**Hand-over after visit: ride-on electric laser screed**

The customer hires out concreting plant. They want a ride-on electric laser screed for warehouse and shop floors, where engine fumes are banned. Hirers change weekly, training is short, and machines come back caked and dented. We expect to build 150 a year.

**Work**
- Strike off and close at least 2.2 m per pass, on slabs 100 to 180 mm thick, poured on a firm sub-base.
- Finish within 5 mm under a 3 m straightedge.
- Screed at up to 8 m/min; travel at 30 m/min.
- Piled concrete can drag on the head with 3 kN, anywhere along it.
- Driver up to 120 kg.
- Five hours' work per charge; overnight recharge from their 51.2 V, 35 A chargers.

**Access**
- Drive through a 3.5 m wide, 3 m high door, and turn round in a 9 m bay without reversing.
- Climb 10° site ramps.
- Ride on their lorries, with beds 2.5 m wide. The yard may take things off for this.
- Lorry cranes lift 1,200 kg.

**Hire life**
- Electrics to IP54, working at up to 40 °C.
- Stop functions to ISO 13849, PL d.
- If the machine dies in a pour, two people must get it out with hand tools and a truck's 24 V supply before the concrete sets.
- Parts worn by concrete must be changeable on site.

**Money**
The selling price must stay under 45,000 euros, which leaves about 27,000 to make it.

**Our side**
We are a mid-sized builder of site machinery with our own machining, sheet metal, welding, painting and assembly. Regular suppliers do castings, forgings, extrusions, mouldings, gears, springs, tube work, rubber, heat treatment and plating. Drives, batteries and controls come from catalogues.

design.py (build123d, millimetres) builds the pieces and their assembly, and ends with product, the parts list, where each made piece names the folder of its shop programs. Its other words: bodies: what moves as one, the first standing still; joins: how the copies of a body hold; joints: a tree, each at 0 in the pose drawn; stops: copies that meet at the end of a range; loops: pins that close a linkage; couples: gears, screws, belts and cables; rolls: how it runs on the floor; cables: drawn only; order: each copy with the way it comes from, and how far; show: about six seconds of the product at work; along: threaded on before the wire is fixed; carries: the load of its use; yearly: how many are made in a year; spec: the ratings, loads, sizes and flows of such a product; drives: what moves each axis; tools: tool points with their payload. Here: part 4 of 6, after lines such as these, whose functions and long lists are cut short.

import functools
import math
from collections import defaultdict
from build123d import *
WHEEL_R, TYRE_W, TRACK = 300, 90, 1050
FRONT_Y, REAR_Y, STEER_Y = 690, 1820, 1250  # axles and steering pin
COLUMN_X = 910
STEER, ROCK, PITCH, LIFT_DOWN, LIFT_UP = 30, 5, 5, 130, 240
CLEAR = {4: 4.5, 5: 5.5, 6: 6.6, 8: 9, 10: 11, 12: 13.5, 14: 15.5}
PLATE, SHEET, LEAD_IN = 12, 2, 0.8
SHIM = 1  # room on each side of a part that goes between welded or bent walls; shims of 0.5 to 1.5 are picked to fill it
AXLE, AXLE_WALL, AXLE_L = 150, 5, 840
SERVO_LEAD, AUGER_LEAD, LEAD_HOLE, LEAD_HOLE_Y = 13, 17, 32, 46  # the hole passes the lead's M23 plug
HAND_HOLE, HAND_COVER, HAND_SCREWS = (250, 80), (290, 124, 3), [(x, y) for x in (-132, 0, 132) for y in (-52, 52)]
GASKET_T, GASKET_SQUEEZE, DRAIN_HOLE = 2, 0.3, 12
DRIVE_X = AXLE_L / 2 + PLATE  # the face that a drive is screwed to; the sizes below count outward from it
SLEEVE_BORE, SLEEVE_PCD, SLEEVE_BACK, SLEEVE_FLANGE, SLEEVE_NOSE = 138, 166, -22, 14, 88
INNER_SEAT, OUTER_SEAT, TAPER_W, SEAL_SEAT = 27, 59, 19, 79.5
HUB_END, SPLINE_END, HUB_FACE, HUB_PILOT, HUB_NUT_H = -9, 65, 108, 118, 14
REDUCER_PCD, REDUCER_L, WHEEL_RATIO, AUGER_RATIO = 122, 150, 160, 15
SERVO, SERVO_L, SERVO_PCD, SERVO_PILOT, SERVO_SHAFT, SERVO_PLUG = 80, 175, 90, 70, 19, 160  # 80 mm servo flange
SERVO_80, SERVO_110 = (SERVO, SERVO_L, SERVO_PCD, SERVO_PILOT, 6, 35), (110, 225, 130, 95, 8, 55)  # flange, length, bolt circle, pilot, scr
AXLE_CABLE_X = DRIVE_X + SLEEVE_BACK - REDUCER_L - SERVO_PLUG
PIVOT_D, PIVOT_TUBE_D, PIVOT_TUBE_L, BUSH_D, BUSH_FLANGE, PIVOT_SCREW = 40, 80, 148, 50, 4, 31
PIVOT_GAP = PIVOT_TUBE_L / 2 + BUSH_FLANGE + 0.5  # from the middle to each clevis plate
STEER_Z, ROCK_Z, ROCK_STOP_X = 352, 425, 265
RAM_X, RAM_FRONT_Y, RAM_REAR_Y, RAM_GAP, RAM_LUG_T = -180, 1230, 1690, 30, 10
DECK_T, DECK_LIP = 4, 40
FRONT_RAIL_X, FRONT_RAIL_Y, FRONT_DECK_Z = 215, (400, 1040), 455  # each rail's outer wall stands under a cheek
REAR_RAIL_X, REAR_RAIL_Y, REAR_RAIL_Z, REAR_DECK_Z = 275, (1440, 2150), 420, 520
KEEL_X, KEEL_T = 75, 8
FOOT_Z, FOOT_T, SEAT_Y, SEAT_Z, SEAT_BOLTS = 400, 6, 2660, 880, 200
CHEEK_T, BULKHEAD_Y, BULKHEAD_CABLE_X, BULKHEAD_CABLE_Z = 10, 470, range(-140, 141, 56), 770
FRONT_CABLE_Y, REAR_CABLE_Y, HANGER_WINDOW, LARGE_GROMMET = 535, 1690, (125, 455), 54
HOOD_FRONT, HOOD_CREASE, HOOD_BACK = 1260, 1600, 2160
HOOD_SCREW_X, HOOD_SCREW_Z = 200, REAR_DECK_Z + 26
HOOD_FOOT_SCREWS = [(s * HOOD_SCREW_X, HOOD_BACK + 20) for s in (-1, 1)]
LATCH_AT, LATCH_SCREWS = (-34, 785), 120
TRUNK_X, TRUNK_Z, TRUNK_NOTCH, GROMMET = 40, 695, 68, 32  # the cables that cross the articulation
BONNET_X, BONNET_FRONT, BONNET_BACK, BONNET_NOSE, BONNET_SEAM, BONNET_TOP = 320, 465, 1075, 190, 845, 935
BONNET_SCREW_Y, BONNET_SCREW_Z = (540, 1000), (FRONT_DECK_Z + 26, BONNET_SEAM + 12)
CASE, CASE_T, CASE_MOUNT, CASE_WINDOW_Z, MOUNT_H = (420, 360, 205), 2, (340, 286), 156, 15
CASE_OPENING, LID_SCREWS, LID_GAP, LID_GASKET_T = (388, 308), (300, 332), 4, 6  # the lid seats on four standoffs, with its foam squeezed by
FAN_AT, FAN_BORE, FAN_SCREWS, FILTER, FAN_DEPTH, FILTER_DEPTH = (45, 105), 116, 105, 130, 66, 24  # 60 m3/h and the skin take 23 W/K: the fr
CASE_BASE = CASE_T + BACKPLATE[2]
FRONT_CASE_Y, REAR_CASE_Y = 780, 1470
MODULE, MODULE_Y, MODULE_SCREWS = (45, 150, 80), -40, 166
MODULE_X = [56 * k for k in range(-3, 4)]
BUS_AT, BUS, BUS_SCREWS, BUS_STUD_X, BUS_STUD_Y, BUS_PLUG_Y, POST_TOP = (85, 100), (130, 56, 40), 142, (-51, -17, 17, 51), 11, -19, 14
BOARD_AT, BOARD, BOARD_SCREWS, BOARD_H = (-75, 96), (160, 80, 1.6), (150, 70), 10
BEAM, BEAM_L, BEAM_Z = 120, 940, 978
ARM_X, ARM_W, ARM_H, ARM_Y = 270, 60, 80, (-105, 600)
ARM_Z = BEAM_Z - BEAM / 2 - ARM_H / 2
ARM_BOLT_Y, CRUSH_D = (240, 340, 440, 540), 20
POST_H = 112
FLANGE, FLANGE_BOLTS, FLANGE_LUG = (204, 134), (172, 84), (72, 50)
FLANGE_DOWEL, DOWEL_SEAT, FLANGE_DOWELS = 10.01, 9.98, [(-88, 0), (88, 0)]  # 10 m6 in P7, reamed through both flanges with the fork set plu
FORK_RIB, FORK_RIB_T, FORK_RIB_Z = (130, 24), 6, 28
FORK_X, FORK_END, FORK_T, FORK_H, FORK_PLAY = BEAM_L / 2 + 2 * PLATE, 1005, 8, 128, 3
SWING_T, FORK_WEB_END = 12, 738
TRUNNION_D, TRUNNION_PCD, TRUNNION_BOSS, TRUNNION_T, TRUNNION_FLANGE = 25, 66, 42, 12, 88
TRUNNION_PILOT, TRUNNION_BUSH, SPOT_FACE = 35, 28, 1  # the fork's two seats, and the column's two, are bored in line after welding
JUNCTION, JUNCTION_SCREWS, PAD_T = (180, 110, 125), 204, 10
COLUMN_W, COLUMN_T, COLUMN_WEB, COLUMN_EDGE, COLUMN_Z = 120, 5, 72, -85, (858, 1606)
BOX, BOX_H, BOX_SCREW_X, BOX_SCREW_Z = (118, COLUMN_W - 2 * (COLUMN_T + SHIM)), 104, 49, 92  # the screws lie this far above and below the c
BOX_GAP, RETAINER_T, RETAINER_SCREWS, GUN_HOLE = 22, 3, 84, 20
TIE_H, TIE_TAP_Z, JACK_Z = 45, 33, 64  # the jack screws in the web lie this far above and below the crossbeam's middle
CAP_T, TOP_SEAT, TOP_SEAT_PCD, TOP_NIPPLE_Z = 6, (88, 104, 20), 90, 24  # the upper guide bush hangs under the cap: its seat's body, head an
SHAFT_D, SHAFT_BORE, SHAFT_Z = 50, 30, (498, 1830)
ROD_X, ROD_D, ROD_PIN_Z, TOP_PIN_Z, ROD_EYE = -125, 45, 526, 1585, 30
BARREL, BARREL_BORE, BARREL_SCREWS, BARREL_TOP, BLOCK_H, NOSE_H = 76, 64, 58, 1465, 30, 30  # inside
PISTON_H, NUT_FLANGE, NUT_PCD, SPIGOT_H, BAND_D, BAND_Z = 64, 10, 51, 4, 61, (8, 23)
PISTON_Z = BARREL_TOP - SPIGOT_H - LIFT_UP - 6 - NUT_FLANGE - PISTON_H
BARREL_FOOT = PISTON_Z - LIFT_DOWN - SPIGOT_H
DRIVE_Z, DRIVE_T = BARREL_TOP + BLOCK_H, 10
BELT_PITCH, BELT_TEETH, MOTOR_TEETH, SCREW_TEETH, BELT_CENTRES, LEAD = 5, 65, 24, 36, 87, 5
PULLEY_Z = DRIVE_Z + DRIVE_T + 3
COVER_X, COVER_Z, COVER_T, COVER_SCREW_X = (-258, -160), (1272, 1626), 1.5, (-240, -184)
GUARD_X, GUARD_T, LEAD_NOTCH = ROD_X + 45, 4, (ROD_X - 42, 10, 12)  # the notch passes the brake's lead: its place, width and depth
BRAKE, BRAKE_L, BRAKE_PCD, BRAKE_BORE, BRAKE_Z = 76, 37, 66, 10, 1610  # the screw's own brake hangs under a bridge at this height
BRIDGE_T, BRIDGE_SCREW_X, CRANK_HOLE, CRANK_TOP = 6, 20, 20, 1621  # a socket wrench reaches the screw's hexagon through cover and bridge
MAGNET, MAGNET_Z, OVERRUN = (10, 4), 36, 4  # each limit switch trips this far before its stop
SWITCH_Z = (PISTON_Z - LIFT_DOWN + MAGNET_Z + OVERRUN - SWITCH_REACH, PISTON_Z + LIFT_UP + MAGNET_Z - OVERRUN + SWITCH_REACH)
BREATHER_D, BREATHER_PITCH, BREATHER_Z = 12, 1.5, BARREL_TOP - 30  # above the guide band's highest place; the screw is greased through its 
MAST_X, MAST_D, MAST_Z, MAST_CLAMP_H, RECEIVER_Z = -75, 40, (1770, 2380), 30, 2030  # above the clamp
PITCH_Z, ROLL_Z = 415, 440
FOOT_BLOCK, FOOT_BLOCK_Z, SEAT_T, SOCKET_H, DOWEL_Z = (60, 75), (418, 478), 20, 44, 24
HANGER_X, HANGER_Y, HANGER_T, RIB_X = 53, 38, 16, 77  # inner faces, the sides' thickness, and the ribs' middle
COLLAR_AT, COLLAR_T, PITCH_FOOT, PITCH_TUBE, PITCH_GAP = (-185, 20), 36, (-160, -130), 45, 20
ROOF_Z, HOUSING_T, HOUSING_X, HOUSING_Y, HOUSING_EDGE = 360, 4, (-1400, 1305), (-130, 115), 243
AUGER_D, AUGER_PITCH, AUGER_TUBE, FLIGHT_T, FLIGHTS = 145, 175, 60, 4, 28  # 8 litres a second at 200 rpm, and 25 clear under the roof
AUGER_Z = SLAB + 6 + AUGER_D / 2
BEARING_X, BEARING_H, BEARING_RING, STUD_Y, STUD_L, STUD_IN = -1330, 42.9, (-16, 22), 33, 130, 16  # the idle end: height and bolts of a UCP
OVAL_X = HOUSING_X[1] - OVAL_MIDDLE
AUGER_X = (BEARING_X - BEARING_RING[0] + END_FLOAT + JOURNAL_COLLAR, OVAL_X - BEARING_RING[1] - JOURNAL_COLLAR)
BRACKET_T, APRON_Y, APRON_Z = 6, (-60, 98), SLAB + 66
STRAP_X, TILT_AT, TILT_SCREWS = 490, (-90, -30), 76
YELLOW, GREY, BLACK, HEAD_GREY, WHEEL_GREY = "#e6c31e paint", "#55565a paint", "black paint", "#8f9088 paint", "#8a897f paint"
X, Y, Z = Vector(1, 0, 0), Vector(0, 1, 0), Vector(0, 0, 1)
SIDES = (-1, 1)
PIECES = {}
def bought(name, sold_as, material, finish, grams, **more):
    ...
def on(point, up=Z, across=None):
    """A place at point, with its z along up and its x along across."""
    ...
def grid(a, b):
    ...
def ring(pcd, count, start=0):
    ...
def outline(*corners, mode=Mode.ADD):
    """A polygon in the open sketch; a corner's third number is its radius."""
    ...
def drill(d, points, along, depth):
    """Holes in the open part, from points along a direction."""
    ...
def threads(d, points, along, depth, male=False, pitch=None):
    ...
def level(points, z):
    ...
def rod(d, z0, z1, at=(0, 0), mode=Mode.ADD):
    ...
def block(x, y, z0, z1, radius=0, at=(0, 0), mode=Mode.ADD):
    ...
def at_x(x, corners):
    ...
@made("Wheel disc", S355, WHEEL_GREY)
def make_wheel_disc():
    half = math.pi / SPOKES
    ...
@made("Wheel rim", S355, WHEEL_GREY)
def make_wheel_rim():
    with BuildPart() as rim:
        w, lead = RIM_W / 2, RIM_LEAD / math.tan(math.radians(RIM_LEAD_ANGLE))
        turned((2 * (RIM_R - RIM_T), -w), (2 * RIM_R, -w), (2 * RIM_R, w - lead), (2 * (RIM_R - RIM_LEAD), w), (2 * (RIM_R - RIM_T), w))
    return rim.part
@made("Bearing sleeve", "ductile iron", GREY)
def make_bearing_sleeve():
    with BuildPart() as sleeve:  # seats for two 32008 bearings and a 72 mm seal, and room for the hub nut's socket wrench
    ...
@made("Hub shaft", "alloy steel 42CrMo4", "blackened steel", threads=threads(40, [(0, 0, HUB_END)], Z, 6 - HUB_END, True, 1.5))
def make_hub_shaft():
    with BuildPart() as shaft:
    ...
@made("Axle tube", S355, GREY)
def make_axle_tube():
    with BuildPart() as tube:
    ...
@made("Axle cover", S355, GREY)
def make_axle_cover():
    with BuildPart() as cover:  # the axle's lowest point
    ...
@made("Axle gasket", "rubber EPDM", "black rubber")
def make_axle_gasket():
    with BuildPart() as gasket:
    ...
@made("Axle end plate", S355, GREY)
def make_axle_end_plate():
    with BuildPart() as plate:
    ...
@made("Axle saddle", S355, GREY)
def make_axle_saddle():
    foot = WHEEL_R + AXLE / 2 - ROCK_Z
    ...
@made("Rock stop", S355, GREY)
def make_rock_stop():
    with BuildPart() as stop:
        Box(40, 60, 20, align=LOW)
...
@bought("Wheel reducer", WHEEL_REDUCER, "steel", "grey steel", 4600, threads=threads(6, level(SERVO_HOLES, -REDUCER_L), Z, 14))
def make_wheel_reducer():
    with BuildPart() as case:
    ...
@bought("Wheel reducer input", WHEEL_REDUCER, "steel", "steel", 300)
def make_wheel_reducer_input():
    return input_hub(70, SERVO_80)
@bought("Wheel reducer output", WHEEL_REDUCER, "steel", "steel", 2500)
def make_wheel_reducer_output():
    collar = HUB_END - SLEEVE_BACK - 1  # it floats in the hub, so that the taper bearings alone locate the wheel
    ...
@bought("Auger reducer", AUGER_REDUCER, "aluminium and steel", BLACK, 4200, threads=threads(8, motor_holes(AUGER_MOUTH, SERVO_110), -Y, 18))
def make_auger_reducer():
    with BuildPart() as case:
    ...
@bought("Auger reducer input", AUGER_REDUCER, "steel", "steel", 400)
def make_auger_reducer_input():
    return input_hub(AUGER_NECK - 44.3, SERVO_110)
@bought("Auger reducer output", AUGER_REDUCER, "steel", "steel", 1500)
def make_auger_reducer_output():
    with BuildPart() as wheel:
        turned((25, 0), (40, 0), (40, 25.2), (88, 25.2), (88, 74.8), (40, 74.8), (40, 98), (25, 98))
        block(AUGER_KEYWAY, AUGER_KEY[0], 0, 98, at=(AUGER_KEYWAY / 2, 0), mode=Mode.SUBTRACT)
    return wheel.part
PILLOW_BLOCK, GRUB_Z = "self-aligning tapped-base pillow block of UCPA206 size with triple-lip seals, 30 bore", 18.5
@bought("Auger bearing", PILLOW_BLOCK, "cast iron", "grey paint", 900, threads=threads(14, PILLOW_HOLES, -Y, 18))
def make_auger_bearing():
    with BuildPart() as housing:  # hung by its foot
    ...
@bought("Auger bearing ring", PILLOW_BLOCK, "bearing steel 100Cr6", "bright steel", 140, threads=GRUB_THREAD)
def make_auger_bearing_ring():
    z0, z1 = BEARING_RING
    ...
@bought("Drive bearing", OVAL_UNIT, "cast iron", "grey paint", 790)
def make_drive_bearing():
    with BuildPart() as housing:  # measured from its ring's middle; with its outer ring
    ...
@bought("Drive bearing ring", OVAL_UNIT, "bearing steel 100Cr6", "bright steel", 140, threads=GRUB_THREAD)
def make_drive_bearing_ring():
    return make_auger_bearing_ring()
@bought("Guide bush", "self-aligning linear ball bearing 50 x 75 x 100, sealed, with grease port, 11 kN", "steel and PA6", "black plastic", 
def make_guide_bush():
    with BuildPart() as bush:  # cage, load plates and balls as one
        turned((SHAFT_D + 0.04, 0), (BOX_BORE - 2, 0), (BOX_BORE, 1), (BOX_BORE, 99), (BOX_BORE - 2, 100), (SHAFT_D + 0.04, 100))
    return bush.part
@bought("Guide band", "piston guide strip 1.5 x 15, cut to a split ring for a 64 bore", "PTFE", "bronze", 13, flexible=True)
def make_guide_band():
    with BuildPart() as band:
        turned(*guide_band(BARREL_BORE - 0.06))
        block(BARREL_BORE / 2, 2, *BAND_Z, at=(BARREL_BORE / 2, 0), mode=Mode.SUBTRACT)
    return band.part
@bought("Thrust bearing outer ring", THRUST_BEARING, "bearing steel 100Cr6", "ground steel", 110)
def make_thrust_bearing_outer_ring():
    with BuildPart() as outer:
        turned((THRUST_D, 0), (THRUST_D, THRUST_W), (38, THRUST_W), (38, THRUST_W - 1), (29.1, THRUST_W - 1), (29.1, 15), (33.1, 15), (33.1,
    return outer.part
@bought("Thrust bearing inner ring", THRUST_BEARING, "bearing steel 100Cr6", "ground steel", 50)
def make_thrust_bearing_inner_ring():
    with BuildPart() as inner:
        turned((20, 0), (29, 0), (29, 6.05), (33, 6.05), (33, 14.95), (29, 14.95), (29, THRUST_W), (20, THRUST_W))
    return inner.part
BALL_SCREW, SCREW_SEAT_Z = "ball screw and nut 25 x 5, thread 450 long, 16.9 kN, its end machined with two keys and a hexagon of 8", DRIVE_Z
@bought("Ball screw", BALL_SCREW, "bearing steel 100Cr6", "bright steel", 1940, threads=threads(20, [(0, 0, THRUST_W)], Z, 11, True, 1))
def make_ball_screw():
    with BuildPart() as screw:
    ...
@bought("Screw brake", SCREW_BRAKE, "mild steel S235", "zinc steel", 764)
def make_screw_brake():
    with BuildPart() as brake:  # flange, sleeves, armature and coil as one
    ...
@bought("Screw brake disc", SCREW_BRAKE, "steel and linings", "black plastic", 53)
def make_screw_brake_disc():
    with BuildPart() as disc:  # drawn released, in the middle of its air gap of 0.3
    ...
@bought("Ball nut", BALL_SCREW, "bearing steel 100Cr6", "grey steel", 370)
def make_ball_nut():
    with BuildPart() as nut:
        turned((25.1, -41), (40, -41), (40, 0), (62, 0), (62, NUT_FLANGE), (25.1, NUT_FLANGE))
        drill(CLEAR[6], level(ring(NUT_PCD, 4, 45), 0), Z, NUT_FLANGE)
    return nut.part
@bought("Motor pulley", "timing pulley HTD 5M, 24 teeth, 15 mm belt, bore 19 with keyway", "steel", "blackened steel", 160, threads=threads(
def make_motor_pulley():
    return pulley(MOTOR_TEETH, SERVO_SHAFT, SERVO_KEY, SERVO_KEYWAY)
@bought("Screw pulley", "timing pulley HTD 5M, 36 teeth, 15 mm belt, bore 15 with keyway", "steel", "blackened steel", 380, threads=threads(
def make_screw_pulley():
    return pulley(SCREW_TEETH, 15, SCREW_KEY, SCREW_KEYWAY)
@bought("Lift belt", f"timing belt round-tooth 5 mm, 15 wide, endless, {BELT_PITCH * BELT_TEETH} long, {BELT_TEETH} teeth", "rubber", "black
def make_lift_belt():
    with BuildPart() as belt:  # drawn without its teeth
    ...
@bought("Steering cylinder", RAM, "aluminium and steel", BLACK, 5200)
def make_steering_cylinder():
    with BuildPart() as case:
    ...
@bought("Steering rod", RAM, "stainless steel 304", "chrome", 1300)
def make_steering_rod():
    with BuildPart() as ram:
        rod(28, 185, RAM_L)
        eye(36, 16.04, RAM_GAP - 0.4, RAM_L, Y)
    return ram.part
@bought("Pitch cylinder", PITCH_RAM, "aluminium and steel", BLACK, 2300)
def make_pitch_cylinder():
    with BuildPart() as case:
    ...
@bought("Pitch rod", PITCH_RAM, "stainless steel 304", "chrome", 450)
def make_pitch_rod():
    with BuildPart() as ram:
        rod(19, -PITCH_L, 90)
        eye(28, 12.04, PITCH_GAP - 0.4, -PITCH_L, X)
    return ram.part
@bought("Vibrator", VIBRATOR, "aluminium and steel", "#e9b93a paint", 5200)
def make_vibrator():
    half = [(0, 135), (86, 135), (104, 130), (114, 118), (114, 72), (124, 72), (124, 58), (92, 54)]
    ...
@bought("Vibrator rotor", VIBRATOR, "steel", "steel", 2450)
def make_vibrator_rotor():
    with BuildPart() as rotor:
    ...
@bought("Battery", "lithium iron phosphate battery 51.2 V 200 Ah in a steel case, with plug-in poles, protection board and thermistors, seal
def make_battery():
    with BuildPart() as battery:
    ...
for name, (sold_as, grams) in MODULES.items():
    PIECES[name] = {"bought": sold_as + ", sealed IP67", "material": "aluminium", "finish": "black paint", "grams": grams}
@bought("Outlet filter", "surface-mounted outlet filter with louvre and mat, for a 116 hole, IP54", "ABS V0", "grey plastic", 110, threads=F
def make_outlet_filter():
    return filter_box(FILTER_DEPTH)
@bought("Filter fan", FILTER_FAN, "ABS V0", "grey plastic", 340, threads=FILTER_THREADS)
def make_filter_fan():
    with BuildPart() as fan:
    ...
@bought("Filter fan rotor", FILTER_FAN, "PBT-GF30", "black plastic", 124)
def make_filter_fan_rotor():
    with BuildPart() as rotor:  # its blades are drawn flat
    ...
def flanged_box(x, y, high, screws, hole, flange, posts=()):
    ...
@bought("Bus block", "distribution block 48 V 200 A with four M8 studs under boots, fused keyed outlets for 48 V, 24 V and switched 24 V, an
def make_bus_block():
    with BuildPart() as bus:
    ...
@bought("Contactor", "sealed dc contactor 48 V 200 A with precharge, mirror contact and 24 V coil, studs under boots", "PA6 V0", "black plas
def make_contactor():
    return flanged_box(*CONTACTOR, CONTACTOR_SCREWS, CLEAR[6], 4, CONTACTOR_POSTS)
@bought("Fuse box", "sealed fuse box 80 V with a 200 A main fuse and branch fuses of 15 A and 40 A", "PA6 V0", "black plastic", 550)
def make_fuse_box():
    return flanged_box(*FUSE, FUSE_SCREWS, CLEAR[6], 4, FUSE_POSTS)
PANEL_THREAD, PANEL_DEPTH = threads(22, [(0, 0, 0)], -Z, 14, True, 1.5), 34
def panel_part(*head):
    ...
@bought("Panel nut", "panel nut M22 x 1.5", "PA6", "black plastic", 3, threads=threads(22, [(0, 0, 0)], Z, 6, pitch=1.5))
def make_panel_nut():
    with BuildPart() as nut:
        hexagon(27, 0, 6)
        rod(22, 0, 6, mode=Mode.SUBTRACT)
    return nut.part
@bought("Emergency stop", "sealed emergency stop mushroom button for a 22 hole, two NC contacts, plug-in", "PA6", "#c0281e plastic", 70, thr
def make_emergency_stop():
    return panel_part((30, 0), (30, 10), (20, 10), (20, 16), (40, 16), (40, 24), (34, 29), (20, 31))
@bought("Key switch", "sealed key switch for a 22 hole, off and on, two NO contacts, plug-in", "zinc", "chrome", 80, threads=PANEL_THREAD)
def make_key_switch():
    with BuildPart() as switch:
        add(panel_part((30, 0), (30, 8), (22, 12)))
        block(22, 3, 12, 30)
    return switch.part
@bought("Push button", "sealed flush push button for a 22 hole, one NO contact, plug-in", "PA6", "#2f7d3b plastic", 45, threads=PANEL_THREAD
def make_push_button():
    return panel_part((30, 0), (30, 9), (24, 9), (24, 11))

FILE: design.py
@bought("Thumb joystick", "two-axis hall thumb joystick 22 mm, spring centred", "PA6", "black plastic", 60, threads=PANEL_THREAD)
def make_thumb_joystick():
    return panel_part((38, 0), (38, 5), (26, 12), (10, 16), (10, 22), (20, 25), (20, 30))


@bought("Display", "colour touch display 7 inch, 24 V, CAN, 22 mm hole mounting", "PC-ABS", "black plastic", 600, threads=PANEL_THREAD)
def make_display():
    with BuildPart() as display:
        add(panel_part((30, 0), (30, 5)))
        block(190, 115, 0, 14, 8)
        block(156, 88, 13, 14, mode=Mode.SUBTRACT)
    return display.part


@bought("Battery isolator", "battery isolator switch 60 V 250 A, 22 mm hole mounting", "PA6", "black plastic", 250, threads=PANEL_THREAD)
def make_battery_isolator():
    with BuildPart() as isolator:
        add(panel_part((56, 0), (56, 6), (34, 10), (30, 18)))
        block(76, 14, 18, 32, 5)
    return isolator.part


@bought("Charging socket", "sealed charging socket 22 mm with cap, two shrouded poles of 60 V 50 A and two NC interlock contacts, bayonet", "PA6 V0", "black plastic", 70, threads=PANEL_THREAD)
def make_charging_socket():
    return panel_part((36, 0), (36, 4), (32, 4), (32, 20), (28, 22))


@bought("Socket", "sealed circular panel socket 22 mm with cap, 12 poles, keyed, 30 V 5 A", "PA6", "black plastic", 50, threads=PANEL_THREAD)
def make_socket():
    return panel_part((32, 0), (32, 4), (27, 4), (27, 18), (23, 20))


@bought("Service socket", "sealed M12 panel socket with cap in a 22 mm mount, 5 poles, A-coded, 30 V 4 A", "PA6", "black plastic", 35, threads=PANEL_THREAD)
def make_service_socket():
    return panel_part((30, 0), (30, 4), (18, 4), (18, 16), (15, 18))


@bought("Rescue socket", "sealed two-pole socket 22 mm with cap and a 5 A fuse, 24 V, screw-locked", "PA6 V0", "#c0281e plastic", 55, threads=PANEL_THREAD)
def make_rescue_socket():
    return panel_part((32, 0), (32, 4), (24, 4), (24, 18), (20, 20))


@bought("Hood pull", "flat pull handle 150 x 60", "zinc", "chrome", 180, threads=threads(5, [(s * LATCH_SCREWS / 2, 0, 0) for s in SIDES], Z, 7))
def make_hood_pull():
    with BuildPart() as pull:
        block(150, 60, 0, 9, 10)
        for s in SIDES:
            block(128, 14, 2, 9, 5, at=(0, s * 17), mode=Mode.SUBTRACT)
        drill(5, [(s * LATCH_SCREWS / 2, 0, 0) for s in SIDES], Z, 7)
    return pull.part


@bought("Seat", "pan seat 440 wide with presence switch, two NO contacts, 1 s off delay", "foam on a steel pan", "black plastic", 5500, threads=threads(8, level(grid(SEAT_BOLTS, SEAT_BOLTS), 0), Z, 16))
def make_seat():
    with BuildPart() as seat:
        for rows, mode in (([(0, 330, 300), (45, 420, 370), (190, 440, 400)], Mode.ADD), ([(50, 320, 290), (85, 370, 325), (191, 396, 356)], Mode.SUBTRACT)):
            for z, x, y in rows:
                with BuildSketch(Plane.XY.offset(z)):
                    RectangleRounded(x, y, 0.25 * y)
            loft(ruled=True, mode=mode)
        with BuildSketch(Plane.YZ):
            outline((-260, 58), (-90, 66, 80), (110, 200), (-260, 200))
        extrude(amount=250, both=True, mode=Mode.SUBTRACT)
        drill(8, level(grid(SEAT_BOLTS, SEAT_BOLTS), 0), Z, 16)
    return seat.part


RECEIVER_RINGS, RECEIVER_H = (20, 290), 310


@bought("Laser receiver", "laser receiver 10 to 30 V, 250 mm window, 360 degrees, with mast clamps", "PC-ABS", "#2a2224 plastic", 2000, threads=threads(6, [(-32, 0, z) for z in RECEIVER_RINGS], X, 12))
def make_laser_receiver():
    with BuildPart() as receiver:  # measured from the mast
        block(74, 74, 0, RECEIVER_H, 18, at=(-MAST_X, 0))
        for z in RECEIVER_RINGS:
            block(86, 86, z - 20, z + 20, 22, at=(-MAST_X, 0))
            block(76, 56, z - 10, z + 10, 12, at=(6, 0))
        rod(MAST_D + 0.1, 0, RECEIVER_H, mode=Mode.SUBTRACT)
        rod(20, -18, 0, at=(-MAST_X, 0))  # plug
        drill(6, [(-32, 0, z) for z in RECEIVER_RINGS], X, 14)
    return receiver.part


@bought("Junction box", "sealed junction box with terminals and eleven plugs", "aluminium", BLACK, 1600)
def make_junction_box():
    return flanged_box(*JUNCTION, JUNCTION_SCREWS, CLEAR[6], 4)


TILT = (60, 60, 36)


@bought("Tilt sensor", "two-axis inclinometer 24 V, 0.01 degree, CAN, IP67", "aluminium", "#d9a050 paint", 250)
def make_tilt_sensor():
    return flanged_box(*TILT, TILT_SCREWS, CLEAR[6], 6)


@bought("Magnet", "neodymium disc magnet 10 x 4", "neodymium", "nickel", 2.4)
def make_magnet():
    with BuildPart() as magnet:
        rod(MAGNET[0], 0, MAGNET[1])
    return magnet.part


@bought("Limit switch", "magnetic limit switch 24 V, flat, Hall, trips at 2.5 mT of either pole", "PA6", "black plastic", 20)
def make_limit_switch():
    return flanged_box(20, 18, 12, SWITCH_SCREWS, CLEAR[4], 7)


# ---- Where each copy goes, what holds it, and in which order
# Screws in tapped holes are set with medium threadlocker, and the drives' flanges with sealant
# Wrapped bushes are sold oversize for an H7 bore, and drawn as they sit

PLACES, BODIES, JOINS, ORDER = defaultdict(list), defaultdict(list, rear=[]), [], []
JOINTS, LOOPS, COUPLES, DRIVES, STOPS = [], [], [], [], []
HERE, FLIP = Location(), Rot(180, 0, 0)


def listed(v):
    return [round(c, 4) + 0 for c in Vector(v)]


class Bench:
    """A group that is built aside. Places and ways are given in its frame."""

    def __init__(self, name, body, frame=HERE):
        self.name, self.body, self.frame, self.steps = name, body, frame, []

    def point(self, p):
        return listed((self.frame * Pos(Vector(p))).position)

    def way(self, v):
        return listed(Vector(self.point(v)) - self.frame.position)

    def copy(self, piece, place=HERE, body=None):
        PLACES[piece].append(self.frame * place)
        BODIES[body or self.body].append(name := f"{piece}-{len(PLACES[piece])}")
        return name

    def step(self, names, *moves):
        how = {"path": [self.way(m) for m in moves]} if len(moves) > 1 else {"from": self.way(moves[0].normalized()), "travel": round(moves[0].length)} if moves else {}
        self.steps.append({"put": names, **how})

    def put(self, piece, place=HERE, *moves, body=None, **joins):
        """One copy that comes in by the moves, counted from its place outward; weld=[...] or press=[...] name what it is joined to."""
        self.step([name := self.copy(piece, place, body)], *moves)
        JOINS.extend([name, other, kind] for kind, others in joins.items() for other in others)
        return name

    def unit(self, move, *parts):
        """The parts of one bought unit, each (piece, place, body)."""
        self.step(names := [self.copy(*part) for part in parts], *[move] * bool(move))
        return names

    def fit(self, piece, points, out, travel, body=None, further=()):
        """Like copies that come in along their own axes, after any further moves."""
        self.step(names := [self.copy(piece, on(p, out), body) for p in points], Vector(out).normalized() * travel, *further)
        return names

    def screws(self, size, points, out, body=None, further=(), travel=None):
        standard, numbers = size.split()
        PIECES[piece := f"{STANDARDS[standard]} {numbers}"] = {"bought": size}
        return self.fit(piece, points, out, travel or int(numbers.partition("x")[2] or 20) + 10, body, further)

    def pin(self, d, length, point, out, nut=True, body=None, further=()):
        """A shoulder screw as a pivot, with its lock nut."""
        thread, tip = SHOULDER[d][3:]
        PIECES[piece := f"Shoulder screw {d}x{length}"] = {"bought": f"ISO 7379 shoulder screw, shoulder {d} by {length}, thread M{thread}", "material": "steel", "finish": "blackened steel", "threads": threads(thread, [(0, 0, -length)], -Z, tip, True)}
        name, = self.fit(piece, [point], out, length + tip + 5, body)
        if nut:
            self.screws(f"ISO7040 M{thread}", [Vector(point) - out * length], -out, body, further)
        return name

    def bush(self, bore, outside, length, point, out, host, body=None):
        PIECES[piece := f"Bush {bore}x{outside}x{length}"] = {"bought": f"wrapped bush {bore} x {outside} x {length}", "material": "steel and bronze", "finish": "bronze"}
        return self.put(piece, on(point, out), out * (length + 10), body=body, press=[host])

    def grommets(self, hole, wall, points, out):
        PIECES[piece := f"Grommet {hole}x{wall}"] = {"bought": f"open grommet for a {hole} hole in a {wall} wall", "material": "rubber EPDM", "finish": "black rubber"}
        self.fit(piece, points, out, 20)

    def panel(self, piece, place):
        up = Plane(place).z_dir
        self.put(piece, place, up * 50)
        self.put("Panel nut", place * Pos(0, 0, -SHEET) * FLIP, up * -36)

    def mount(self, group, *moves):
        ORDER.append({"group": group.name, "steps": group.steps})
        self.step(["@" + group.name], *moves)

    def joint(self, name, kind, on_body, moves, at, axis, **more):
        JOINTS.append({"name": name, "type": kind, "on": on_body, "moves": moves, "at": self.point(at), "axis": self.way(axis), **more})

    def loop(self, a, b, at, axis):
        LOOPS.append({"between": [a, b], "at": self.point(at), "axis": self.way(axis)})


def clinch_nuts(b, host, points, out, *further):
    JOINS.extend([nut, host, "press"] for nut in b.screws("CLINCH M6", points, out, further=further))  # the sheet flows into the nut's undercut


SERVO_TORQUE, AUGER_TORQUE = 2.39, 6.37


def servo(bench, place, rotor, host, screw=20, piece="Servo", size=SERVO_80):
    """A servo with its four screws; its shaft points along the place's z."""
    way = Plane(place).z_dir
    parts = bench.unit(way * -(size[-1] + 25), (piece, place, host), (piece + " rotor", place, rotor))
    bench.screws(f"ISO4762 M{size[4]}x{screw}", motor_holes(place, size, -10), -way, host)
    bench.joint(rotor, "hinge", host, rotor, place.position, way)
    return parts


def wheel_drive(axle, side, y, wheel):
    rotor = wheel + " rotor"
    b = Bench(wheel + " drive", axle.body, on((side * DRIVE_X, y, WHEEL_R), side * X, side * Y))
    sleeve, cones = b.put("Bearing sleeve"), []
    for place, way in ((Pos(0, 0, OUTER_SEAT), Z), (Pos(0, 0, INNER_SEAT) * FLIP, -Z)):
        cup, cone = b.unit(way * 70, ("Hub bearing cup", place, None), ("Hub bearing cone", place, wheel))
        JOINS.append([cup, sleeve, "press"])
        cones.append(cone)
    b.put("Hub seal", Pos(0, 0, SLEEVE_NOSE - 0.5) * FLIP, Z * 20, press=[sleeve])
    hub = b.put("Hub shaft", HERE, Z * 110, body=wheel, press=cones)
    b.put("Hub nut", Pos(0, 0, INNER_SEAT - TAPER_W) * FLIP, Z * -45, body=wheel)
    face, back = Pos(0, 0, SLEEVE_BACK), Pos(0, 0, SLEEVE_BACK - REDUCER_L) * Rot(0, 0, 180)  # the servo's plug looks down
    _, output, sun = b.unit(Z * -100, ("Wheel reducer", face, None), ("Wheel reducer output", face, wheel), ("Wheel reducer input", back, rotor))
    b.screws("ISO4762 M8x25", level(REDUCER_HOLES, SLEEVE_BACK - 10), -Z)
    motor = servo(b, back, rotor, axle.body)
    b.put("Hub cap", Pos(0, 0, HUB_PILOT - 0.5), Z * 20, body=wheel, press=[hub])
    axle.mount(b, side * X * 370)
    axle.screws("ISO4762 M12x30", [b.point(p) for p in level(ring(SLEEVE_PCD, 4, 45), SLEEVE_FLANGE)], side * X)
    axle.joint(wheel, "hinge", axle.body, wheel, (side * TRACK / 2, y, WHEEL_R), X)
    COUPLES.append({"follows": rotor, "drive": wheel, "ratio": side * WHEEL_RATIO, "between": [sun, output], "unit": True})
    DRIVES.append({"joint": wheel, "by": motor, "rated": round(SERVO_TORQUE * WHEEL_RATIO * 0.9), "peak": 500, "speed": 112, "brake": True})  # the driver's current limit sets the peak


def axle_tube(b, y):
    tube = b.put("Axle tube", Pos(0, y, WHEEL_R))
    for s in SIDES:
        b.put("Axle end plate", on((s * DRIVE_X, y, WHEEL_R), s * X), s * X * 30, weld=[tube])
    return tube


def lead_seals(b, y):
    b.fit("Lead seal", [(s * AXLE_CABLE_X, y + LEAD_HOLE_Y, WHEEL_R + AXLE / 2) for s in SIDES], Z, 20)


def axle_cover(machine, body, y):
    floor = WHEEL_R - AXLE / 2
    under = floor - GASKET_T + GASKET_SQUEEZE - HAND_COVER[2]
    b = Bench(f"cover of {body}", body, Pos(0, y, 0))
    b.put("Axle cover", Pos(0, 0, under))
    b.fit("Drain valve", [(0, 0, under)], -Z, 20)
    machine.put("Axle gasket", Pos(0, y, floor - GASKET_T), Z * -20, body=body)
    machine.mount(b, Z * -30)
    machine.screws("ISO4017 M6x12", [(a, y + c, under) for a, c in HAND_SCREWS], -Z, body)


def pivot_bushes(b, tube, centre, axis):
    for s in SIDES:
        b.put("Pivot bush", on(centre + axis * (s * PIVOT_TUBE_L / 2), axis * s), axis * (s * 50), press=[tube])
        b.put("Pivot seal", on(centre + axis * (s * (PIVOT_TUBE_L / 2 + PIVOT_GAP) / 2), axis), axis * (s * 20))
    b.fit("Grease nipple", [centre + X * (PIVOT_TUBE_D / 2)], X, 20)


def pivot_pin(b, centre, out):
    """The pin from the side of out; it returns the middle of its tip."""
    seat = centre + out * (PIVOT_GAP + PLATE)
    b.put("Pivot pin", on(seat, out), out * (PIN_L + 5))
    b.screws("ISO4762 M8x20", [seat + out * 8 + X * (s * PIVOT_SCREW) for s in SIDES], out)
    return seat - out * PIN_L


ROCK_AT, STEER_AT = Vector(0, REAR_Y, ROCK_Z), Vector(0, STEER_Y, STEER_Z)
LUG_Z = [STEER_Z + s * (RAM_GAP + RAM_LUG_T) / 2 for s in SIDES]
WHEELS = {f"{end} {hand} wheel": (s, y) for end, y in (("rear", REAR_Y), ("front", FRONT_Y)) for hand, s in (("near", -1), ("far", 1))}


def case_mounts(b, y, z, *further):
    """Four rubber mounts on a deck whose underside is at z."""
    b.fit("Case mount", [(x, y + dy, z + DECK_T) for x, dy in grid(*CASE_MOUNT)], Z, 30)
    b.screws("ISO7040 M6", [(x, y + dy, z) for x, dy in grid(*CASE_MOUNT)], -Z, further=further)


def rear_frame():
    b = Bench("rear frame", "rear")
    cross = b.put("Rear cross plate", Pos(0, REAR_RAIL_Y[0], 0))
    rails = [b.put("Rear rail", Pos(s * REAR_RAIL_X, REAR_RAIL_Y[0], (REAR_RAIL_Z + REAR_DECK_Z) / 2), Y * 50, weld=[cross]) for s in SIDES]
    hangers = [b.put("Axle hanger", Pos(0, REAR_Y + s * (PIVOT_GAP + PLATE / 2), 0), Z * -230, weld=rails) for s in SIDES]
    keels = [b.put("Keel", Pos(s * KEEL_X, 0, 0), Z * -280, weld=[cross, hangers[0]]) for s in SIDES]
    for z in LUG_Z:
        b.put("Anchor lug", Pos(RAM_X, RAM_REAR_Y, z), Y * -40, weld=hangers[:1])
    b.put("Lower clevis", Pos(0, STEER_Y, STEER_Z - PIVOT_GAP), Y * -40, weld=[cross])
    b.put("Upper clevis", Pos(0, STEER_Y, STEER_Z + PIVOT_GAP), Y * -40, weld=[cross])
    tail = b.put("Tail plate", Pos(0, REAR_RAIL_Y[1], 0), Y * 40, weld=rails)
    beam = b.put("Seat beam", Pos(0, SEAT_BEAM_Y[0], FOOT_Z - 35), Z * -120, weld=[hangers[1], tail])
    b.put("Footplate", HERE, Z * 150, weld=[tail, beam])
    post = b.put("Seat post", Pos(0, SEAT_Y, FOOT_Z), Z * 150, weld=[beam])
    b.put("Seat plate", Pos(0, SEAT_Y, SEAT_Z), Z * 30, weld=[post])
    deck = b.put("Rear deck", HERE, Z * 450, weld=[*rails, *keels, cross])
    clinch_nuts(b, deck, [(s * HOOD_SCREW_X, HOOD_FRONT + SHEET + DECK_T, HOOD_SCREW_Z) for s in SIDES], Y)
    clinch_nuts(b, deck, level(FUSE_HOLES + CONTACTOR_HOLES, REAR_DECK_Z), -Z)
    clinch_nuts(b, deck, level(HOOD_FOOT_SCREWS, REAR_DECK_Z), -Z, Y * 60)
    case_mounts(b, REAR_CASE_Y, REAR_DECK_Z, Z * -260)
    b.grommets(GROMMET, DECK_T, [(s * TRUNK_X, HOOD_FRONT + SHEET, TRUNK_Z) for s in SIDES], -Y)
    b.grommets(LARGE_GROMMET, DECK_T, [(s * HANGER_WINDOW[0], REAR_CABLE_Y, REAR_DECK_Z + DECK_T) for s in SIDES], Z)
    return b, rails


def rear_axle(rails):
    b = Bench("rear axle", "rear axle")
    tube = axle_tube(b, REAR_Y)
    saddles = [b.put("Axle saddle", Pos(ROCK_AT + Y * (s * 52)), Z * 40, weld=[tube]) for s in SIDES]
    boss = b.put("Pivot tube", on(ROCK_AT, Y), Y * 170, weld=saddles)
    for s, rail in zip(SIDES, rails):
        stop = b.put("Rock stop", Pos(s * ROCK_STOP_X, REAR_Y, WHEEL_R + AXLE / 2), Z * 40, weld=[tube])
        STOPS.append({"joint": "rock", "at": -s * ROCK, "between": [stop, rail]})
    pivot_bushes(b, boss, ROCK_AT, Y)
    lead_seals(b, REAR_Y)
    b.joint("rock", "hinge", "rear", "rear axle", ROCK_AT, Y, range=[-ROCK, ROCK], holds_by="load")
    return b


def front_frame():
    b = Bench("front frame", "front")
    tube = axle_tube(b, FRONT_Y)
    spine = b.put("Spine", Pos(0, FRONT_Y + AXLE / 2, 325), Y * 40, weld=[tube])
    rails = [b.put("Front rail", Pos(s * FRONT_RAIL_X, FRONT_RAIL_Y[0], FRONT_DECK_Z - 40), Z * 40, weld=[tube]) for s in SIDES]
    b.put("Bumper", Pos(0, FRONT_RAIL_Y[0], 0), Y * -40, weld=rails)
    cross = b.put("Front cross plate", Pos(0, FRONT_RAIL_Y[1], 0), Y * 40, weld=[*rails, spine])
    for z in LUG_Z:
        b.put("Steering lug", Pos(RAM_X, RAM_FRONT_Y, z), Y * 40, weld=[cross])
    tongues = [b.put("Tongue", Pos(STEER_AT + Z * (s * 56)), Y * 40, weld=[cross]) for s in SIDES]
    boss = b.put("Pivot tube", Pos(STEER_AT), Z * 170, weld=tongues)
    deck = b.put("Front deck", HERE, Z * 60, weld=[*rails, cross])
    cheeks = [b.put("Cheek", Pos(s * CHEEK_X, 0, 0), Z * 60, weld=[deck]) for s in SIDES]
    b.put("Bulkhead", Pos(0, BULKHEAD_Y, 0), Z * 480, weld=[deck, *cheeks])
    for s in SIDES:
        clinch_nuts(b, deck, [(s * (BONNET_X - SHEET - DECK_T), y, BONNET_SCREW_Z[0]) for y in BONNET_SCREW_Y], -s * X)
    clinch_nuts(b, deck, [(s * HOOD_SCREW_X, BONNET_BACK - SHEET - DECK_T, BONNET_SCREW_Z[0]) for s in SIDES], -Y)
    pivot_bushes(b, boss, STEER_AT, Z)
    case_mounts(b, FRONT_CASE_Y, FRONT_DECK_Z, Y * -60, Z * -220)
    lead_seals(b, FRONT_Y)
    b.grommets(GROMMET, DECK_T, [(s * AXLE_CABLE_X, FRONT_CABLE_Y, FRONT_DECK_Z + DECK_T) for s in SIDES], Z)
    b.grommets(GROMMET, DECK_T, [(x, BULKHEAD_Y, BULKHEAD_CABLE_Z) for x in BULKHEAD_CABLE_X], -Y)
    return b


def steering(b):
    place = on((RAM_X, RAM_REAR_Y, STEER_Z), -Y, X)
    ram = b.unit(X * -260, ("Steering cylinder", place, "steering cylinder"), ("Steering rod", place, "steering rod"))
    for y, body, under_rail in ((RAM_REAR_Y, "rear", [Vector(-200, 0, -15)]), (RAM_FRONT_Y, "front", [])):
        b.pin(16, RAM_GAP + 2 * RAM_LUG_T, (RAM_X, y, LUG_Z[0] - RAM_LUG_T / 2), -Z, body=body, further=under_rail)
    b.joint("steer", "hinge", "rear", "front", STEER_AT, Z, range=[-STEER, STEER])
    b.joint("steering swivel", "hinge", "rear", "steering cylinder", place.position, Z)
    b.joint("steering stroke", "slide", "steering cylinder", "steering rod", (RAM_X, RAM_REAR_Y - 280, STEER_Z), -Y)
    b.loop("steering rod", "front", (RAM_X, RAM_FRONT_Y, STEER_Z), Z)
    # 6000 N on an arm of 152 at full lock, and of 180 straight ahead; the brake is the cylinder's self-locking screw
    DRIVES.append({"joint": "steer", "by": ram, "rated": 910, "peak": 1080, "speed": 15, "brake": True})


CASE_ROWS = {"front": ["Servo driver", "Servo driver", "Pitch driver", "Vibrator inverter", "Auger driver", "Servo driver", "Servo driver"],
             "rear": ["Servo driver", "Servo driver", "Converter", "Controller", None, "Servo driver", None]}


def driver_case(machine, body):
    shell, b = [Bench(f"{body} {name}", body, Pos(CASE_FLOOR[body])) for name in ("case", "backplate")]
    case = shell.put("Driver case")
    ends = [shell.put("Case end", Pos(s * (CASE_END_X - CASE_T / 2), 0, 0), X * (s * 20), weld=[case]) for s in SIDES]
    rim = shell.put("Case rim", Pos(0, 0, CASE[2]), Z * 20, weld=[case, *ends])
    PIECES[standoff := f"Standoff M6x{CASE_T + LID_GAP}"] = {"bought": f"STANDOFF M6x{CASE_T + LID_GAP}"}
    for at in level(CASE_SCREWS, CASE[2] - CASE_T):
        shell.put(standoff, Pos(at), Z * -20, press=[rim])
    shell.fit("Case drain", [CASE_DRAIN], -Z, 20)
    fan, outlet = [on((s * CASE_END_X, *FAN_AT), s * X) for s in (1, -1)]
    shell.unit(X * 20, ("Filter fan", fan, None), ("Filter fan rotor", fan, f"{body} fan"))
    shell.joint(f"{body} fan", "hinge", body, f"{body} fan", fan.position, X)
    shell.put("Outlet filter", outlet, X * -20)
    for s, place in zip(SIDES, (outlet, fan)):
        shell.screws("ISO4762 M4x8", [(place * Pos(p)).position for p in level(FILTER_HOLES, -CASE_T)], -s * X, further=[Z * CASE[2]], travel=40)
        shell.fit("Window trim", [(0, s * CASE[1] / 2, CASE_WINDOW_Z)], s * Y, 20)
    b.put("Backplate", Pos(0, 0, CASE_T))
    feet = []
    for x, piece in zip(MODULE_X, CASE_ROWS[body]):
        if piece:
            b.put(piece, Pos(x, MODULE_Y, CASE_BASE), Z * 130)
            feet += [(x, MODULE_Y + s * MODULE_SCREWS / 2) for s in SIDES]
    b.put("Bus block", Pos(*BUS_AT, CASE_BASE), Z * 130)
    b.screws("ISO4762 M4x8", level(feet + BUS_HOLES, CASE_BASE + 3), Z)
    if body == "rear":
        b.fit("Board spacer", level(BOARD_HOLES, CASE_BASE), Z, 20)
        b.put("Stop board", Pos(*BOARD_AT, CASE_BASE + BOARD_H), Z * 130)
        b.screws("ISO4762 M3x6", level(BOARD_HOLES, CASE_BASE + BOARD_H + BOARD[2]), Z)
    machine.mount(shell, Z * 480)
    machine.mount(b, Z * 480)
    machine.screws("ISO7040 M6", [b.point(p) for p in level(grid(*CASE_MOUNT), CASE_BASE)], Z, body)
    lid = Bench(f"{body} case lid", body, b.frame)
    lid.put("Lid gasket", Pos(0, 0, CASE[2] + LID_GAP), Z * -30, glue=[lid.put("Case lid")])
    machine.mount(lid, Z * 280)
    machine.fit("Knob screw", [b.point(p) for p in level(CASE_SCREWS, CASE[2] + LID_GAP + CASE_T)], Z, 25, body)


def support(machine):
    b, under, flanges = Bench("support", "front"), BEAM_Z - BEAM / 2 - PAD_T, {}
    beam = b.put("Crossbeam", Pos(0, 0, BEAM_Z))
    arms = [b.put("Support arm", Pos(s * ARM_X, 0, ARM_Z), Z * -40, weld=[beam]) for s in SIDES]
    b.put("Tie bar", Pos(0, ARM_Y[0] + 22, ARM_Z + 12), Y * -60, weld=arms)
    for s, arm in zip(SIDES, arms):
        for y in ARM_BOLT_Y:
            b.put("Crush tube", on((s * ARM_X, y, ARM_Z), X), X * (s * 70), weld=[arm])
        b.put("Arm cap", Pos(s * ARM_X, ARM_Y[0], ARM_Z), Y * -30, weld=[arm])
        b.put("Gusset", Pos(s * ARM_X, -BEAM / 2, BEAM_Z - BEAM / 2), Z * 140, weld=[arm, beam])
        post = b.put("Post", Pos(s * ARM_X, 0, BEAM_Z + BEAM / 2), Z * 30, weld=[beam])
        b.put("Post cap", Pos(s * ARM_X, 0, BEAM_Z + BEAM / 2 + POST_H), Z * 30, weld=[post])
        flanges[s] = b.put("Beam flange", Pos(s * (BEAM_L + PLATE) / 2, 0, BEAM_Z), X * (s * 30), weld=[beam])
        b.put("Box pad", Pos(s * JUNCTION_SCREWS / 2, 0, under), Z * -30, weld=[beam])
    machine.mount(b, Z * 150)
    for s in SIDES:
        machine.put("Arm shim", Pos(s * (ARM_X - (ARM_W + SHIM) / 2), 0, ARM_Z), Z * 80, body="front")
        machine.screws("ISO4017 M12x90", [(s * (ARM_X + ARM_W / 2), y, ARM_Z) for y in ARM_BOLT_Y], s * X, "front")
        machine.screws("ISO7040 M12", [(s * (CHEEK_X - CHEEK_T / 2), y, ARM_Z) for y in ARM_BOLT_Y], -s * X, "front")
    machine.put("Junction box", Pos(0, 0, under) * FLIP, Z * -150, body="front")
    machine.screws("ISO4762 M6x12", [(s * JUNCTION_SCREWS / 2, 0, under - 4) for s in SIDES], -Z, "front")
    return flanges


def column_frame(side):
    return Pos(side * COLUMN_X, 0, 0) * Rot(0, 0, 90 - 90 * side)


def fork(machine, side, beam_end):
    kind, play, t = ("Swing", FORK_PLAY, SWING_T) if side < 0 else ("Fixed", SHIM, FORK_T)
    b, root = Bench(kind.lower() + " fork", "front", column_frame(side) * Pos(0, 0, BEAM_Z)), FORK_X - COLUMN_X
    flange = b.put("Fork flange", Pos(root - PLATE / 2, 0, 0))
    webs = [b.put(f"{kind} fork web", Pos(root, 0, s * (FORK_H / 2 - 9)), X * 30, weld=[flange]) for s in SIDES]
    turns = [FLIP if side < 0 else HERE, HERE]  # the spot faces look outward
    plates = [b.put(f"{kind} fork plate", Pos(0, s * (COLUMN_W / 2 + play + t / 2), 0) * turn, Y * (s * 60), weld=[flange, *webs]) for s, turn in zip(SIDES, turns)]
    for s, plate in zip(SIDES, plates):
        for k in SIDES:
            b.put("Fork rib", on((root, s * (COLUMN_W / 2 + play + t), k * FORK_RIB_Z), s * Z), Y * (s * 40), weld=[flange, plate])
    if side < 0:
        b.put("Fork end", Pos(FORK_END - COLUMN_X, 0, 0), X * 30, weld=plates)
    machine.mount(b, X * (side * 40))
    machine.screws("ISO4017 M12x25", [(side * BEAM_L / 2, y, BEAM_Z + z) for y, z in grid(*FLANGE_BOLTS)], -side * X, "front")
    for y, z in FLANGE_DOWELS:
        machine.put("Flange dowel", on((side * BEAM_L / 2, y, BEAM_Z + z), side * X), X * (side * -35), body="front", press=[beam_end, flange])

def lift_cylinder(hand, host, frame):
    carriage, spindle, rotor = f"{hand} carriage", f"{hand} lift screw", f"{hand} lift rotor"
    b, axis = Bench(f"{hand} lift cylinder", host, frame), Pos(ROD_X, 0, 0)
    up = lambda z: axis * Pos(0, 0, z)
    round_rod = lambda points, z: [(ROD_X + x, y, z) for x, y in points]
    tube = b.put("Push rod", up(ROD_Z[0]), body=carriage)
    plug = b.put("Rod plug", up(ROD_Z[0] - 6), Z * -20, body=carriage, weld=[tube])
    b.put("Rod eye", up(ROD_PIN_Z - 20), Z * -20, body=carriage, weld=[plug])
    carrier = b.put("Nut carrier", up(PISTON_Z), Z * 30, body=carriage, weld=[tube])
    b.put("Magnet", on((ROD_X, MAGNET_SEAT, PISTON_Z + MAGNET_Z), Y), Y * 20, body=carriage, glue=[carrier])
    b.steps.append({"put": [b.copy("Guide band", up(PISTON_Z), carriage)], "in_place": "opened"})
    screw, nut = b.unit(Z * 200, ("Ball screw", up(SCREW_SEAT_Z), spindle), ("Ball nut", up(PISTON_Z + PISTON_H), carriage))
    heads = b.screws("ISO4762 M6x20", round_rod(ring(NUT_PCD, 4, 45), PISTON_Z + PISTON_H + NUT_FLANGE), Z, carriage)
    b.put("Barrel", up(BARREL_FOOT), Z * 630)
    n = Bench(f"{hand} nose", host, frame)
    nose = n.put("Barrel nose", up(BARREL_FOOT) * FLIP)
    n.bush(ROD_D, ROD_BUSH_D, 20, (ROD_X, 0, BARREL_FOOT - NOSE_H + WIPER_W + 1), -Z, nose)
    n.put("Rod wiper", up(BARREL_FOOT - NOSE_H), Z * -20, press=[nose])
    b.mount(n, Z * -530)
    b.screws("ISO4762 M8x45", round_rod(BARREL_HOLES, BARREL_FOOT - NOSE_H), -Z)
    thrust = b.put("Thrust block", up(BARREL_TOP), Z * 170)
    outer, inner = b.unit(Z * 160, ("Thrust bearing outer ring", up(SCREW_SEAT_Z), None), ("Thrust bearing inner ring", up(SCREW_SEAT_Z), spindle))
    JOINS.append([inner, screw, "press"])
    b.put("Screw nut", up(DRIVE_Z), Z * 140, body=spindle)
    d = Bench(f"{hand} drive plate", host, frame)
    plate = d.put("Drive plate", Pos(0, 0, DRIVE_Z))
    for s in SIDES:
        d.put("Drive ear", Pos(ROD_X, s * (DRIVE_Y - EAR_T / 2), TOP_PIN_Z), Z * 20, weld=[plate])
    d.put("Belt guard", Pos(GUARD_X, 0, DRIVE_Z + DRIVE_T), Z * 20, weld=[plate])
    b.mount(d, Z * 140)
    b.screws("ISO4762 M8x55", round_rod(BARREL_HOLES, DRIVE_Z + DRIVE_T), Z)
    motor = servo(b, Pos(MOTOR_X, 0, DRIVE_Z), rotor, host, 30)
    b.screws("ISO7040 M6", [(MOTOR_X + x, y, DRIVE_Z + DRIVE_T) for x, y in SERVO_HOLES], Z)
    pulleys = []
    for piece, x, bore, way, body in (("Motor pulley", MOTOR_X, SERVO_SHAFT, -X, rotor), ("Screw pulley", ROD_X, 15, X, spindle)):
        pulleys.append(b.put(piece, on((x, 0, PULLEY_Z), Z, way), Z * 130, body=body))
        b.screws("ISO4026 M5x6", [Vector(x, 0, PULLEY_Z + 4) + way * (bore / 2 + 6)], way, body)
    belt = b.copy("Lift belt", Pos(MOTOR_X, 0, PULLEY_Z + 18))
    b.steps.append({"put": [belt], "in_place": "wound"})  # slipped over the pulleys with the motor slid in
    k, hung = Bench(f"{hand} screw brake", host, frame), up(BRAKE_Z) * FLIP
    k.put("Brake bridge", up(BRAKE_Z))
    k.unit(Z * -20, ("Screw brake", hung, None), ("Screw brake disc", hung, spindle))
    k.screws("ISO4762 M4x45", round_rod(BRAKE_HOLES, BRAKE_Z - BRAKE_L), -Z)
    b.mount(k, Z * 70)
    b.screws("ISO4762 M5x16", round_rod(BRIDGE_SCREWS, BRAKE_Z + BRIDGE_T), Z)
    for z in SWITCH_Z:
        b.put("Limit switch", on((ROD_X, BARREL / 2, z), Y, Z), Y * 30)
        b.screws("ISO4762 M4x12", [(ROD_X, BARREL / 2 + 7, z + s * SWITCH_SCREWS / 2) for s in SIDES], Y)
    b.fit("Breather", [(ROD_X, -BARREL / 2, BREATHER_Z)], -Y, 20)
    lift, force = f"{hand} lift", SCREW_TEETH / MOTOR_TEETH * 2000 * math.pi / LEAD * 0.9
    b.joint(lift, "slide", host, carriage, (0, 0, BEAM_Z), Z, range=[-LIFT_DOWN, LIFT_UP])
    b.joint(spindle, "hinge", host, spindle, (ROD_X, 0, DRIVE_Z - THRUST_W / 2), Z)
    COUPLES.extend([{"follows": spindle, "drive": lift, "ratio": -360 / LEAD, "between": [screw, nut], "unit": True}, {"follows": rotor, "drive": spindle, "between": pulleys, "belt": belt}])
    STOPS.extend([{"joint": lift, "at": -LIFT_DOWN, "between": [carrier, nose]}, {"joint": lift, "at": LIFT_UP, "between": [heads[0], thrust]}])
    DRIVES.append({"joint": lift, "by": motor, "rated": round(SERVO_TORQUE * force, -2), "peak": 8000, "speed": 60, "brake": True})  # the driver's current limit sets the peak
    return b

def column(machine, side, hand):
    swings, frame, carriage = side < 0, column_frame(side), f"{hand} carriage"
    host, face = "near column" if swings else "front", COLUMN_W / 2
    b = Bench(f"{hand} column", host, frame)
    housing = b.put("Column housing")
    walls = [b.put("Column side", HERE, Y * -30, weld=[housing]), housing]
    b.put("Column cap", Pos(0, 0, COLUMN_Z[1]), Z * 20, weld=walls)
    mouths = [(Vector(0, s * (face + FORK_PLAY - 0.5), BEAM_Z), s * Y) for s in SIDES] * swings
    bosses = [b.put("Trunnion boss", on(p, out), out * 35, weld=[wall]) for wall, (p, out) in zip(walls, mouths)]
    for boss, (p, out) in zip(bosses, mouths):
        b.bush(TRUNNION_D, TRUNNION_BUSH, 20, p - out, out, boss)
    top, seat_z = Bench(f"{hand} top bush", host, frame), COLUMN_Z[1] - BOX_H
    top.put("Top bush seat", on((0, 0, seat_z), Z, side * X))
    top.put("Guide bush", Pos(0, 0, seat_z + BOX_LIP), Z * 110)
    b.mount(top, X * -210)
    b.screws("ISO7380 M6x16", level(ring(TOP_SEAT_PCD, 6), COLUMN_Z[1] + CAP_T), Z)
    b.fit("Grease nipple", [(0, side * TOP_SEAT[0] / 2, seat_z + TOP_NIPPLE_Z)], side * Y, 30)
    for s in SIDES:  # jack screws, which place the tie block and the box across the column
        j, tip = Bench(f"{hand} jack screw {s + 2}", host, frame), Vector(BOX[0] / 2, 0, BEAM_Z + s * JACK_Z)
        j.screws("ISO4017 M8x20", [tip + X * 20], X)
        j.screws("ISO4032 M8", [(COLUMN_WEB + HEXAGON[8][2], 0, tip.Z)], -X)
        b.mount(j, X * 25)

    def screw_row(bench, tier, row, move):
        z = BEAM_Z + tier * BOX_SCREW_Z
        for s in SIDES:
            bench.put("Box shim", Pos(0, s * (BOX[1] + SHIM) / 2, z), move, body=host)
            if not swings:
                bench.put("Box shim", Pos(0, s * (face + SHIM / 2), z), Z * (tier * 50), body=host)
            bench.screws(f"ISO4762 M10x{25 if swings else 35}", [(x, s * (face + (SHIM + FORK_T) * (not swings)), z) for x in row], s * Y, host)

    def tie_block(bench, move):
        bench.put("Tie block", Pos(0, 0, BEAM_Z + BOX_SCREW_Z - TIE_TAP_Z), move, body=host)
        screw_row(bench, 1, TIE_ROW, move)

    if swings:
        tie_block(b, X * -160)
    b.mount(lift_cylinder(hand, host, frame), X * -120)
    for s in SIDES:
        b.put("Shim ring", on((ROD_X, s * DRIVE_Y, TOP_PIN_Z), s * Y), Z * 50)
        b.screws("ISO4017 M12x20", [(ROD_X, s * face, TOP_PIN_Z)], s * Y)
    b.put("Motor cover", HERE, X * -190)
    for s in SIDES:
        b.screws("ISO7380 M5x10", [(x, s * COVER_Y, DRIVE_Z + DRIVE_T / 2) for x in COVER_SCREW_X], s * Y)
    b.fit("Crank plug", [(ROD_X, 0, COVER_Z[1])], Z, 20)
    machine.mount(b, Z * 620)
    machine.frame = frame
    if swings:
        for s in SIDES:
            seat = on((0, s * (face + FORK_PLAY + PILOT_L), BEAM_Z), s * Y)
            machine.put("Trunnion", seat, Y * (s * 40), body="front")
            machine.screws("ISO4762 M8x20", [(seat * Pos(x, y, TRUNNION_T)).position for x, y in ring(TRUNNION_PCD, 6, 30)], s * Y, "front")
        machine.joint("swing", "hinge", "front", host, (0, 0, BEAM_Z), Y)  # follows the lifts, as the roll pins do
    else:
        tie_block(machine, Z * -280)
    box = Bench(f"{hand} bearing box", host, frame * on((0, 0, BEAM_Z - BOX_GAP), -Z, side * X))
    box.put("Bearing box")
    box.put("Guide bush", Pos(0, 0, BOX_LIP), Z * 110)
    box.put("Bush retainer", Pos(0, 0, BOX_H), Z * 20)
    box.screws("ISO7380 M6x12", level(grid(RETAINER_SCREWS, RETAINER_SCREWS), BOX_H + RETAINER_T), Z)
    machine.mount(box, Z * -120)
    screw_row(machine, -1, BOX_ROW, Z * -120)
    machine.fit("Grease nipple", [(0, -side * BOX[1] / 2, BEAM_Z - BOX_SCREW_Z)], -side * Y, 30, host)
    f = Bench(f"{hand} foot", carriage, frame)
    foot = f.put("Foot block")
    seat = f.put("Rod seat", Pos(0, 0, FOOT_BLOCK_Z[1]), Z * 20, weld=[foot])
    socket = f.put("Shaft socket", Pos(0, 0, SHAFT_Z[0]), Z * 20, weld=[seat])
    for s in SIDES:
        f.put("Rod lug", Pos(ROD_X, s * (ROD_EYE / 2 + SHIM + ROD_LUG_T / 2), ROD_PIN_Z), Z * 60, weld=[seat])
    for s in SIDES:
        f.bush(20, 23, 25, (0, s * FOOT_BLOCK[1] / 2, ROLL_Z), s * Y, foot)
    machine.mount(f, Z * -70)
    for s in SIDES:
        machine.put("Shim ring", on((ROD_X, s * ROD_EYE / 2, ROD_PIN_Z), s * Y), X * -40, body=carriage)
    for size, s in (("ISO4017 M12x65", -1), ("ISO7040 M12", 1)):
        machine.screws(size, [(ROD_X, s * (ROD_EYE / 2 + SHIM + ROD_LUG_T), ROD_PIN_Z)], s * Y, carriage)
    shaft = machine.put("Guide shaft", Pos(0, 0, SHAFT_Z[0]), Z * 1160, body=carriage)
    PIECES["Dowel 12x70"] = {"bought": "ISO2338 12x70"}
    machine.put("Dowel 12x70", on((0, -35, SHAFT_Z[0] + DOWEL_Z), Y), Y * -80, body=carriage, press=[shaft, socket])
    machine.put("Shaft clamp", Pos(0, 0, MAST_Z[0] - SHAFT_CLAMP[1]), Z * 100, body=carriage, clamp=[shaft])  # slid down to the cap, it holds the head while the screw's brake is off
    clamp = machine.put("Mast clamp", Pos(0, 0, MAST_Z[0]), Z * 80, body=carriage, clamp=[shaft])
    mast = machine.put("Mast", Pos(MAST_X, 0, MAST_Z[0]), Z * 80, body=carriage, clamp=[clamp])
    machine.screws("ISO4762 M8x30", [(x, -14, MAST_Z[0] + MAST_CLAMP_H / 2) for x in MAST_CLAMP_SCREWS], -Y, carriage)
    machine.put("Laser receiver", Pos(MAST_X, 0, RECEIVER_Z), Z * 380, body=carriage)
    machine.fit("Knob screw", [(MAST_X - MAST_D / 2 - 16, 0, RECEIVER_Z + z) for z in RECEIVER_RINGS], -X, 25, carriage)
    machine.put("Mast plug", Pos(MAST_X, 0, MAST_Z[1]), Z * 20, body=carriage, press=[mast])
    machine.put("Shaft plug", Pos(0, 0, SHAFT_Z[1]), Z * 20, body=carriage, press=[shaft])
    machine.frame = HERE


PITCH_FRAME = on((0, *COLLAR_AT), (0, COLLAR_AT[0] - PITCH_FOOT[0], COLLAR_AT[1] - PITCH_FOOT[1]))


def hanger(machine, side, hand):
    body, case, ram = f"{hand} hanger", f"{hand} pitch cylinder", f"{hand} pitch rod"
    b = Bench(body, body, Pos(side * COLUMN_X, 0, PITCH_Z))
    first = b.put("Hanger side", Pos(-HANGER_X - HANGER_T / 2, 0, 0))
    cheeks = [b.put("Hanger cheek", Pos(0, s * (HANGER_Y + PLATE / 2), 0), X * 30, weld=[first]) for s in SIDES]
    b.put("Hanger side", Pos(HANGER_X + HANGER_T / 2, 0, 0), X * 30, weld=cheeks)
    c = Bench(case, case, b.frame * PITCH_FRAME)
    parts = c.unit(None, ("Pitch cylinder", HERE, None), ("Pitch rod", HERE, ram))
    c.put("Pitch collar", HERE, Z * -190, clamp=parts[:1])
    c.screws("ISO4762 M8x30", at_x(-COLLAR_LUG, COLLAR_SCREWS), -X)
    b.mount(c, Y * -130)
    for s in SIDES:
        b.pin(12, 20, (s * (COLLAR_X + 20), *COLLAR_AT), s * X, nut=False, body=case)
    machine.mount(b, Z * -80, Y * -200)
    machine.pin(20, 2 * (HANGER_Y + PLATE), (side * COLUMN_X, HANGER_Y + PLATE, ROLL_Z), Y, body=body)
    b.joint(f"{hand} roll", "hinge", f"{hand} carriage", body, (0, 0, ROLL_Z - PITCH_Z), Y)
    c.joint(f"{hand} collar", "hinge", body, case, (0, 0, 0), X)
    c.joint(f"{hand} pitch stroke", "slide", case, ram, (0, 0, 0), Z)
    b.loop(ram, "head", (0, *PITCH_FOOT), X)
    return parts


AUGER_FRAME = on((0, 0, AUGER_Z), X, -Z)  # z runs along the head, and x points down


def auger():
    b = Bench("auger", "auger", AUGER_FRAME)
    tube = b.put("Auger tube", Pos(0, 0, AUGER_X[0]))
    b.put("Idle journal", Pos(0, 0, AUGER_X[0]) * FLIP, Z * -50, weld=[tube])
    b.put("Drive journal", Pos(0, 0, AUGER_X[1]) * Rot(0, 0, 90), Z * 50, weld=[tube])
    for k in range(FLIGHTS):
        b.put("Auger flight", Pos(0, 0, sum(AUGER_X) / 2 + (k - FLIGHTS / 2) * AUGER_PITCH / 2) * Rot(0, 0, 180 * k), Y * (100 * (-1) ** k), weld=[tube])
    foot, jack = AUGER_Z + BEARING_H, ROOF_Z - HOUSING_T - BRACKET_T
    h, seat = Bench("auger idle end", "head"), on((BEARING_X, 0, AUGER_Z), -X, -Y)  # it hangs on two studs, whose nuts set the auger to the beam
    h.unit(None, ("Auger bearing", seat, None), ("Auger bearing ring", seat, "auger"))
    h.screws(f"ROD M14x{STUD_L}", level(STUDS, foot - STUD_IN + STUD_L), Z)
    h.screws("ISO4032 M14", level(STUDS, foot), Z, travel=STUD_L)
    h.screws("ISO4032 M14", level(STUDS, jack - HEXAGON[14][2]), Z, travel=STUD_L)
    h.put("Bearing hanger", HERE, Z * 180)
    b.mount(h, Z * -190)
    seat = on((0, 0, OVAL_X), -Z, -Y)
    b.unit(Z * 190, ("Drive bearing", seat, "head"), ("Drive bearing ring", seat, None))
    b.screws("ISO4026 M6x6", [(21, 0, x - GRUB_Z) for x in (BEARING_X, OVAL_X)], X)
    return b
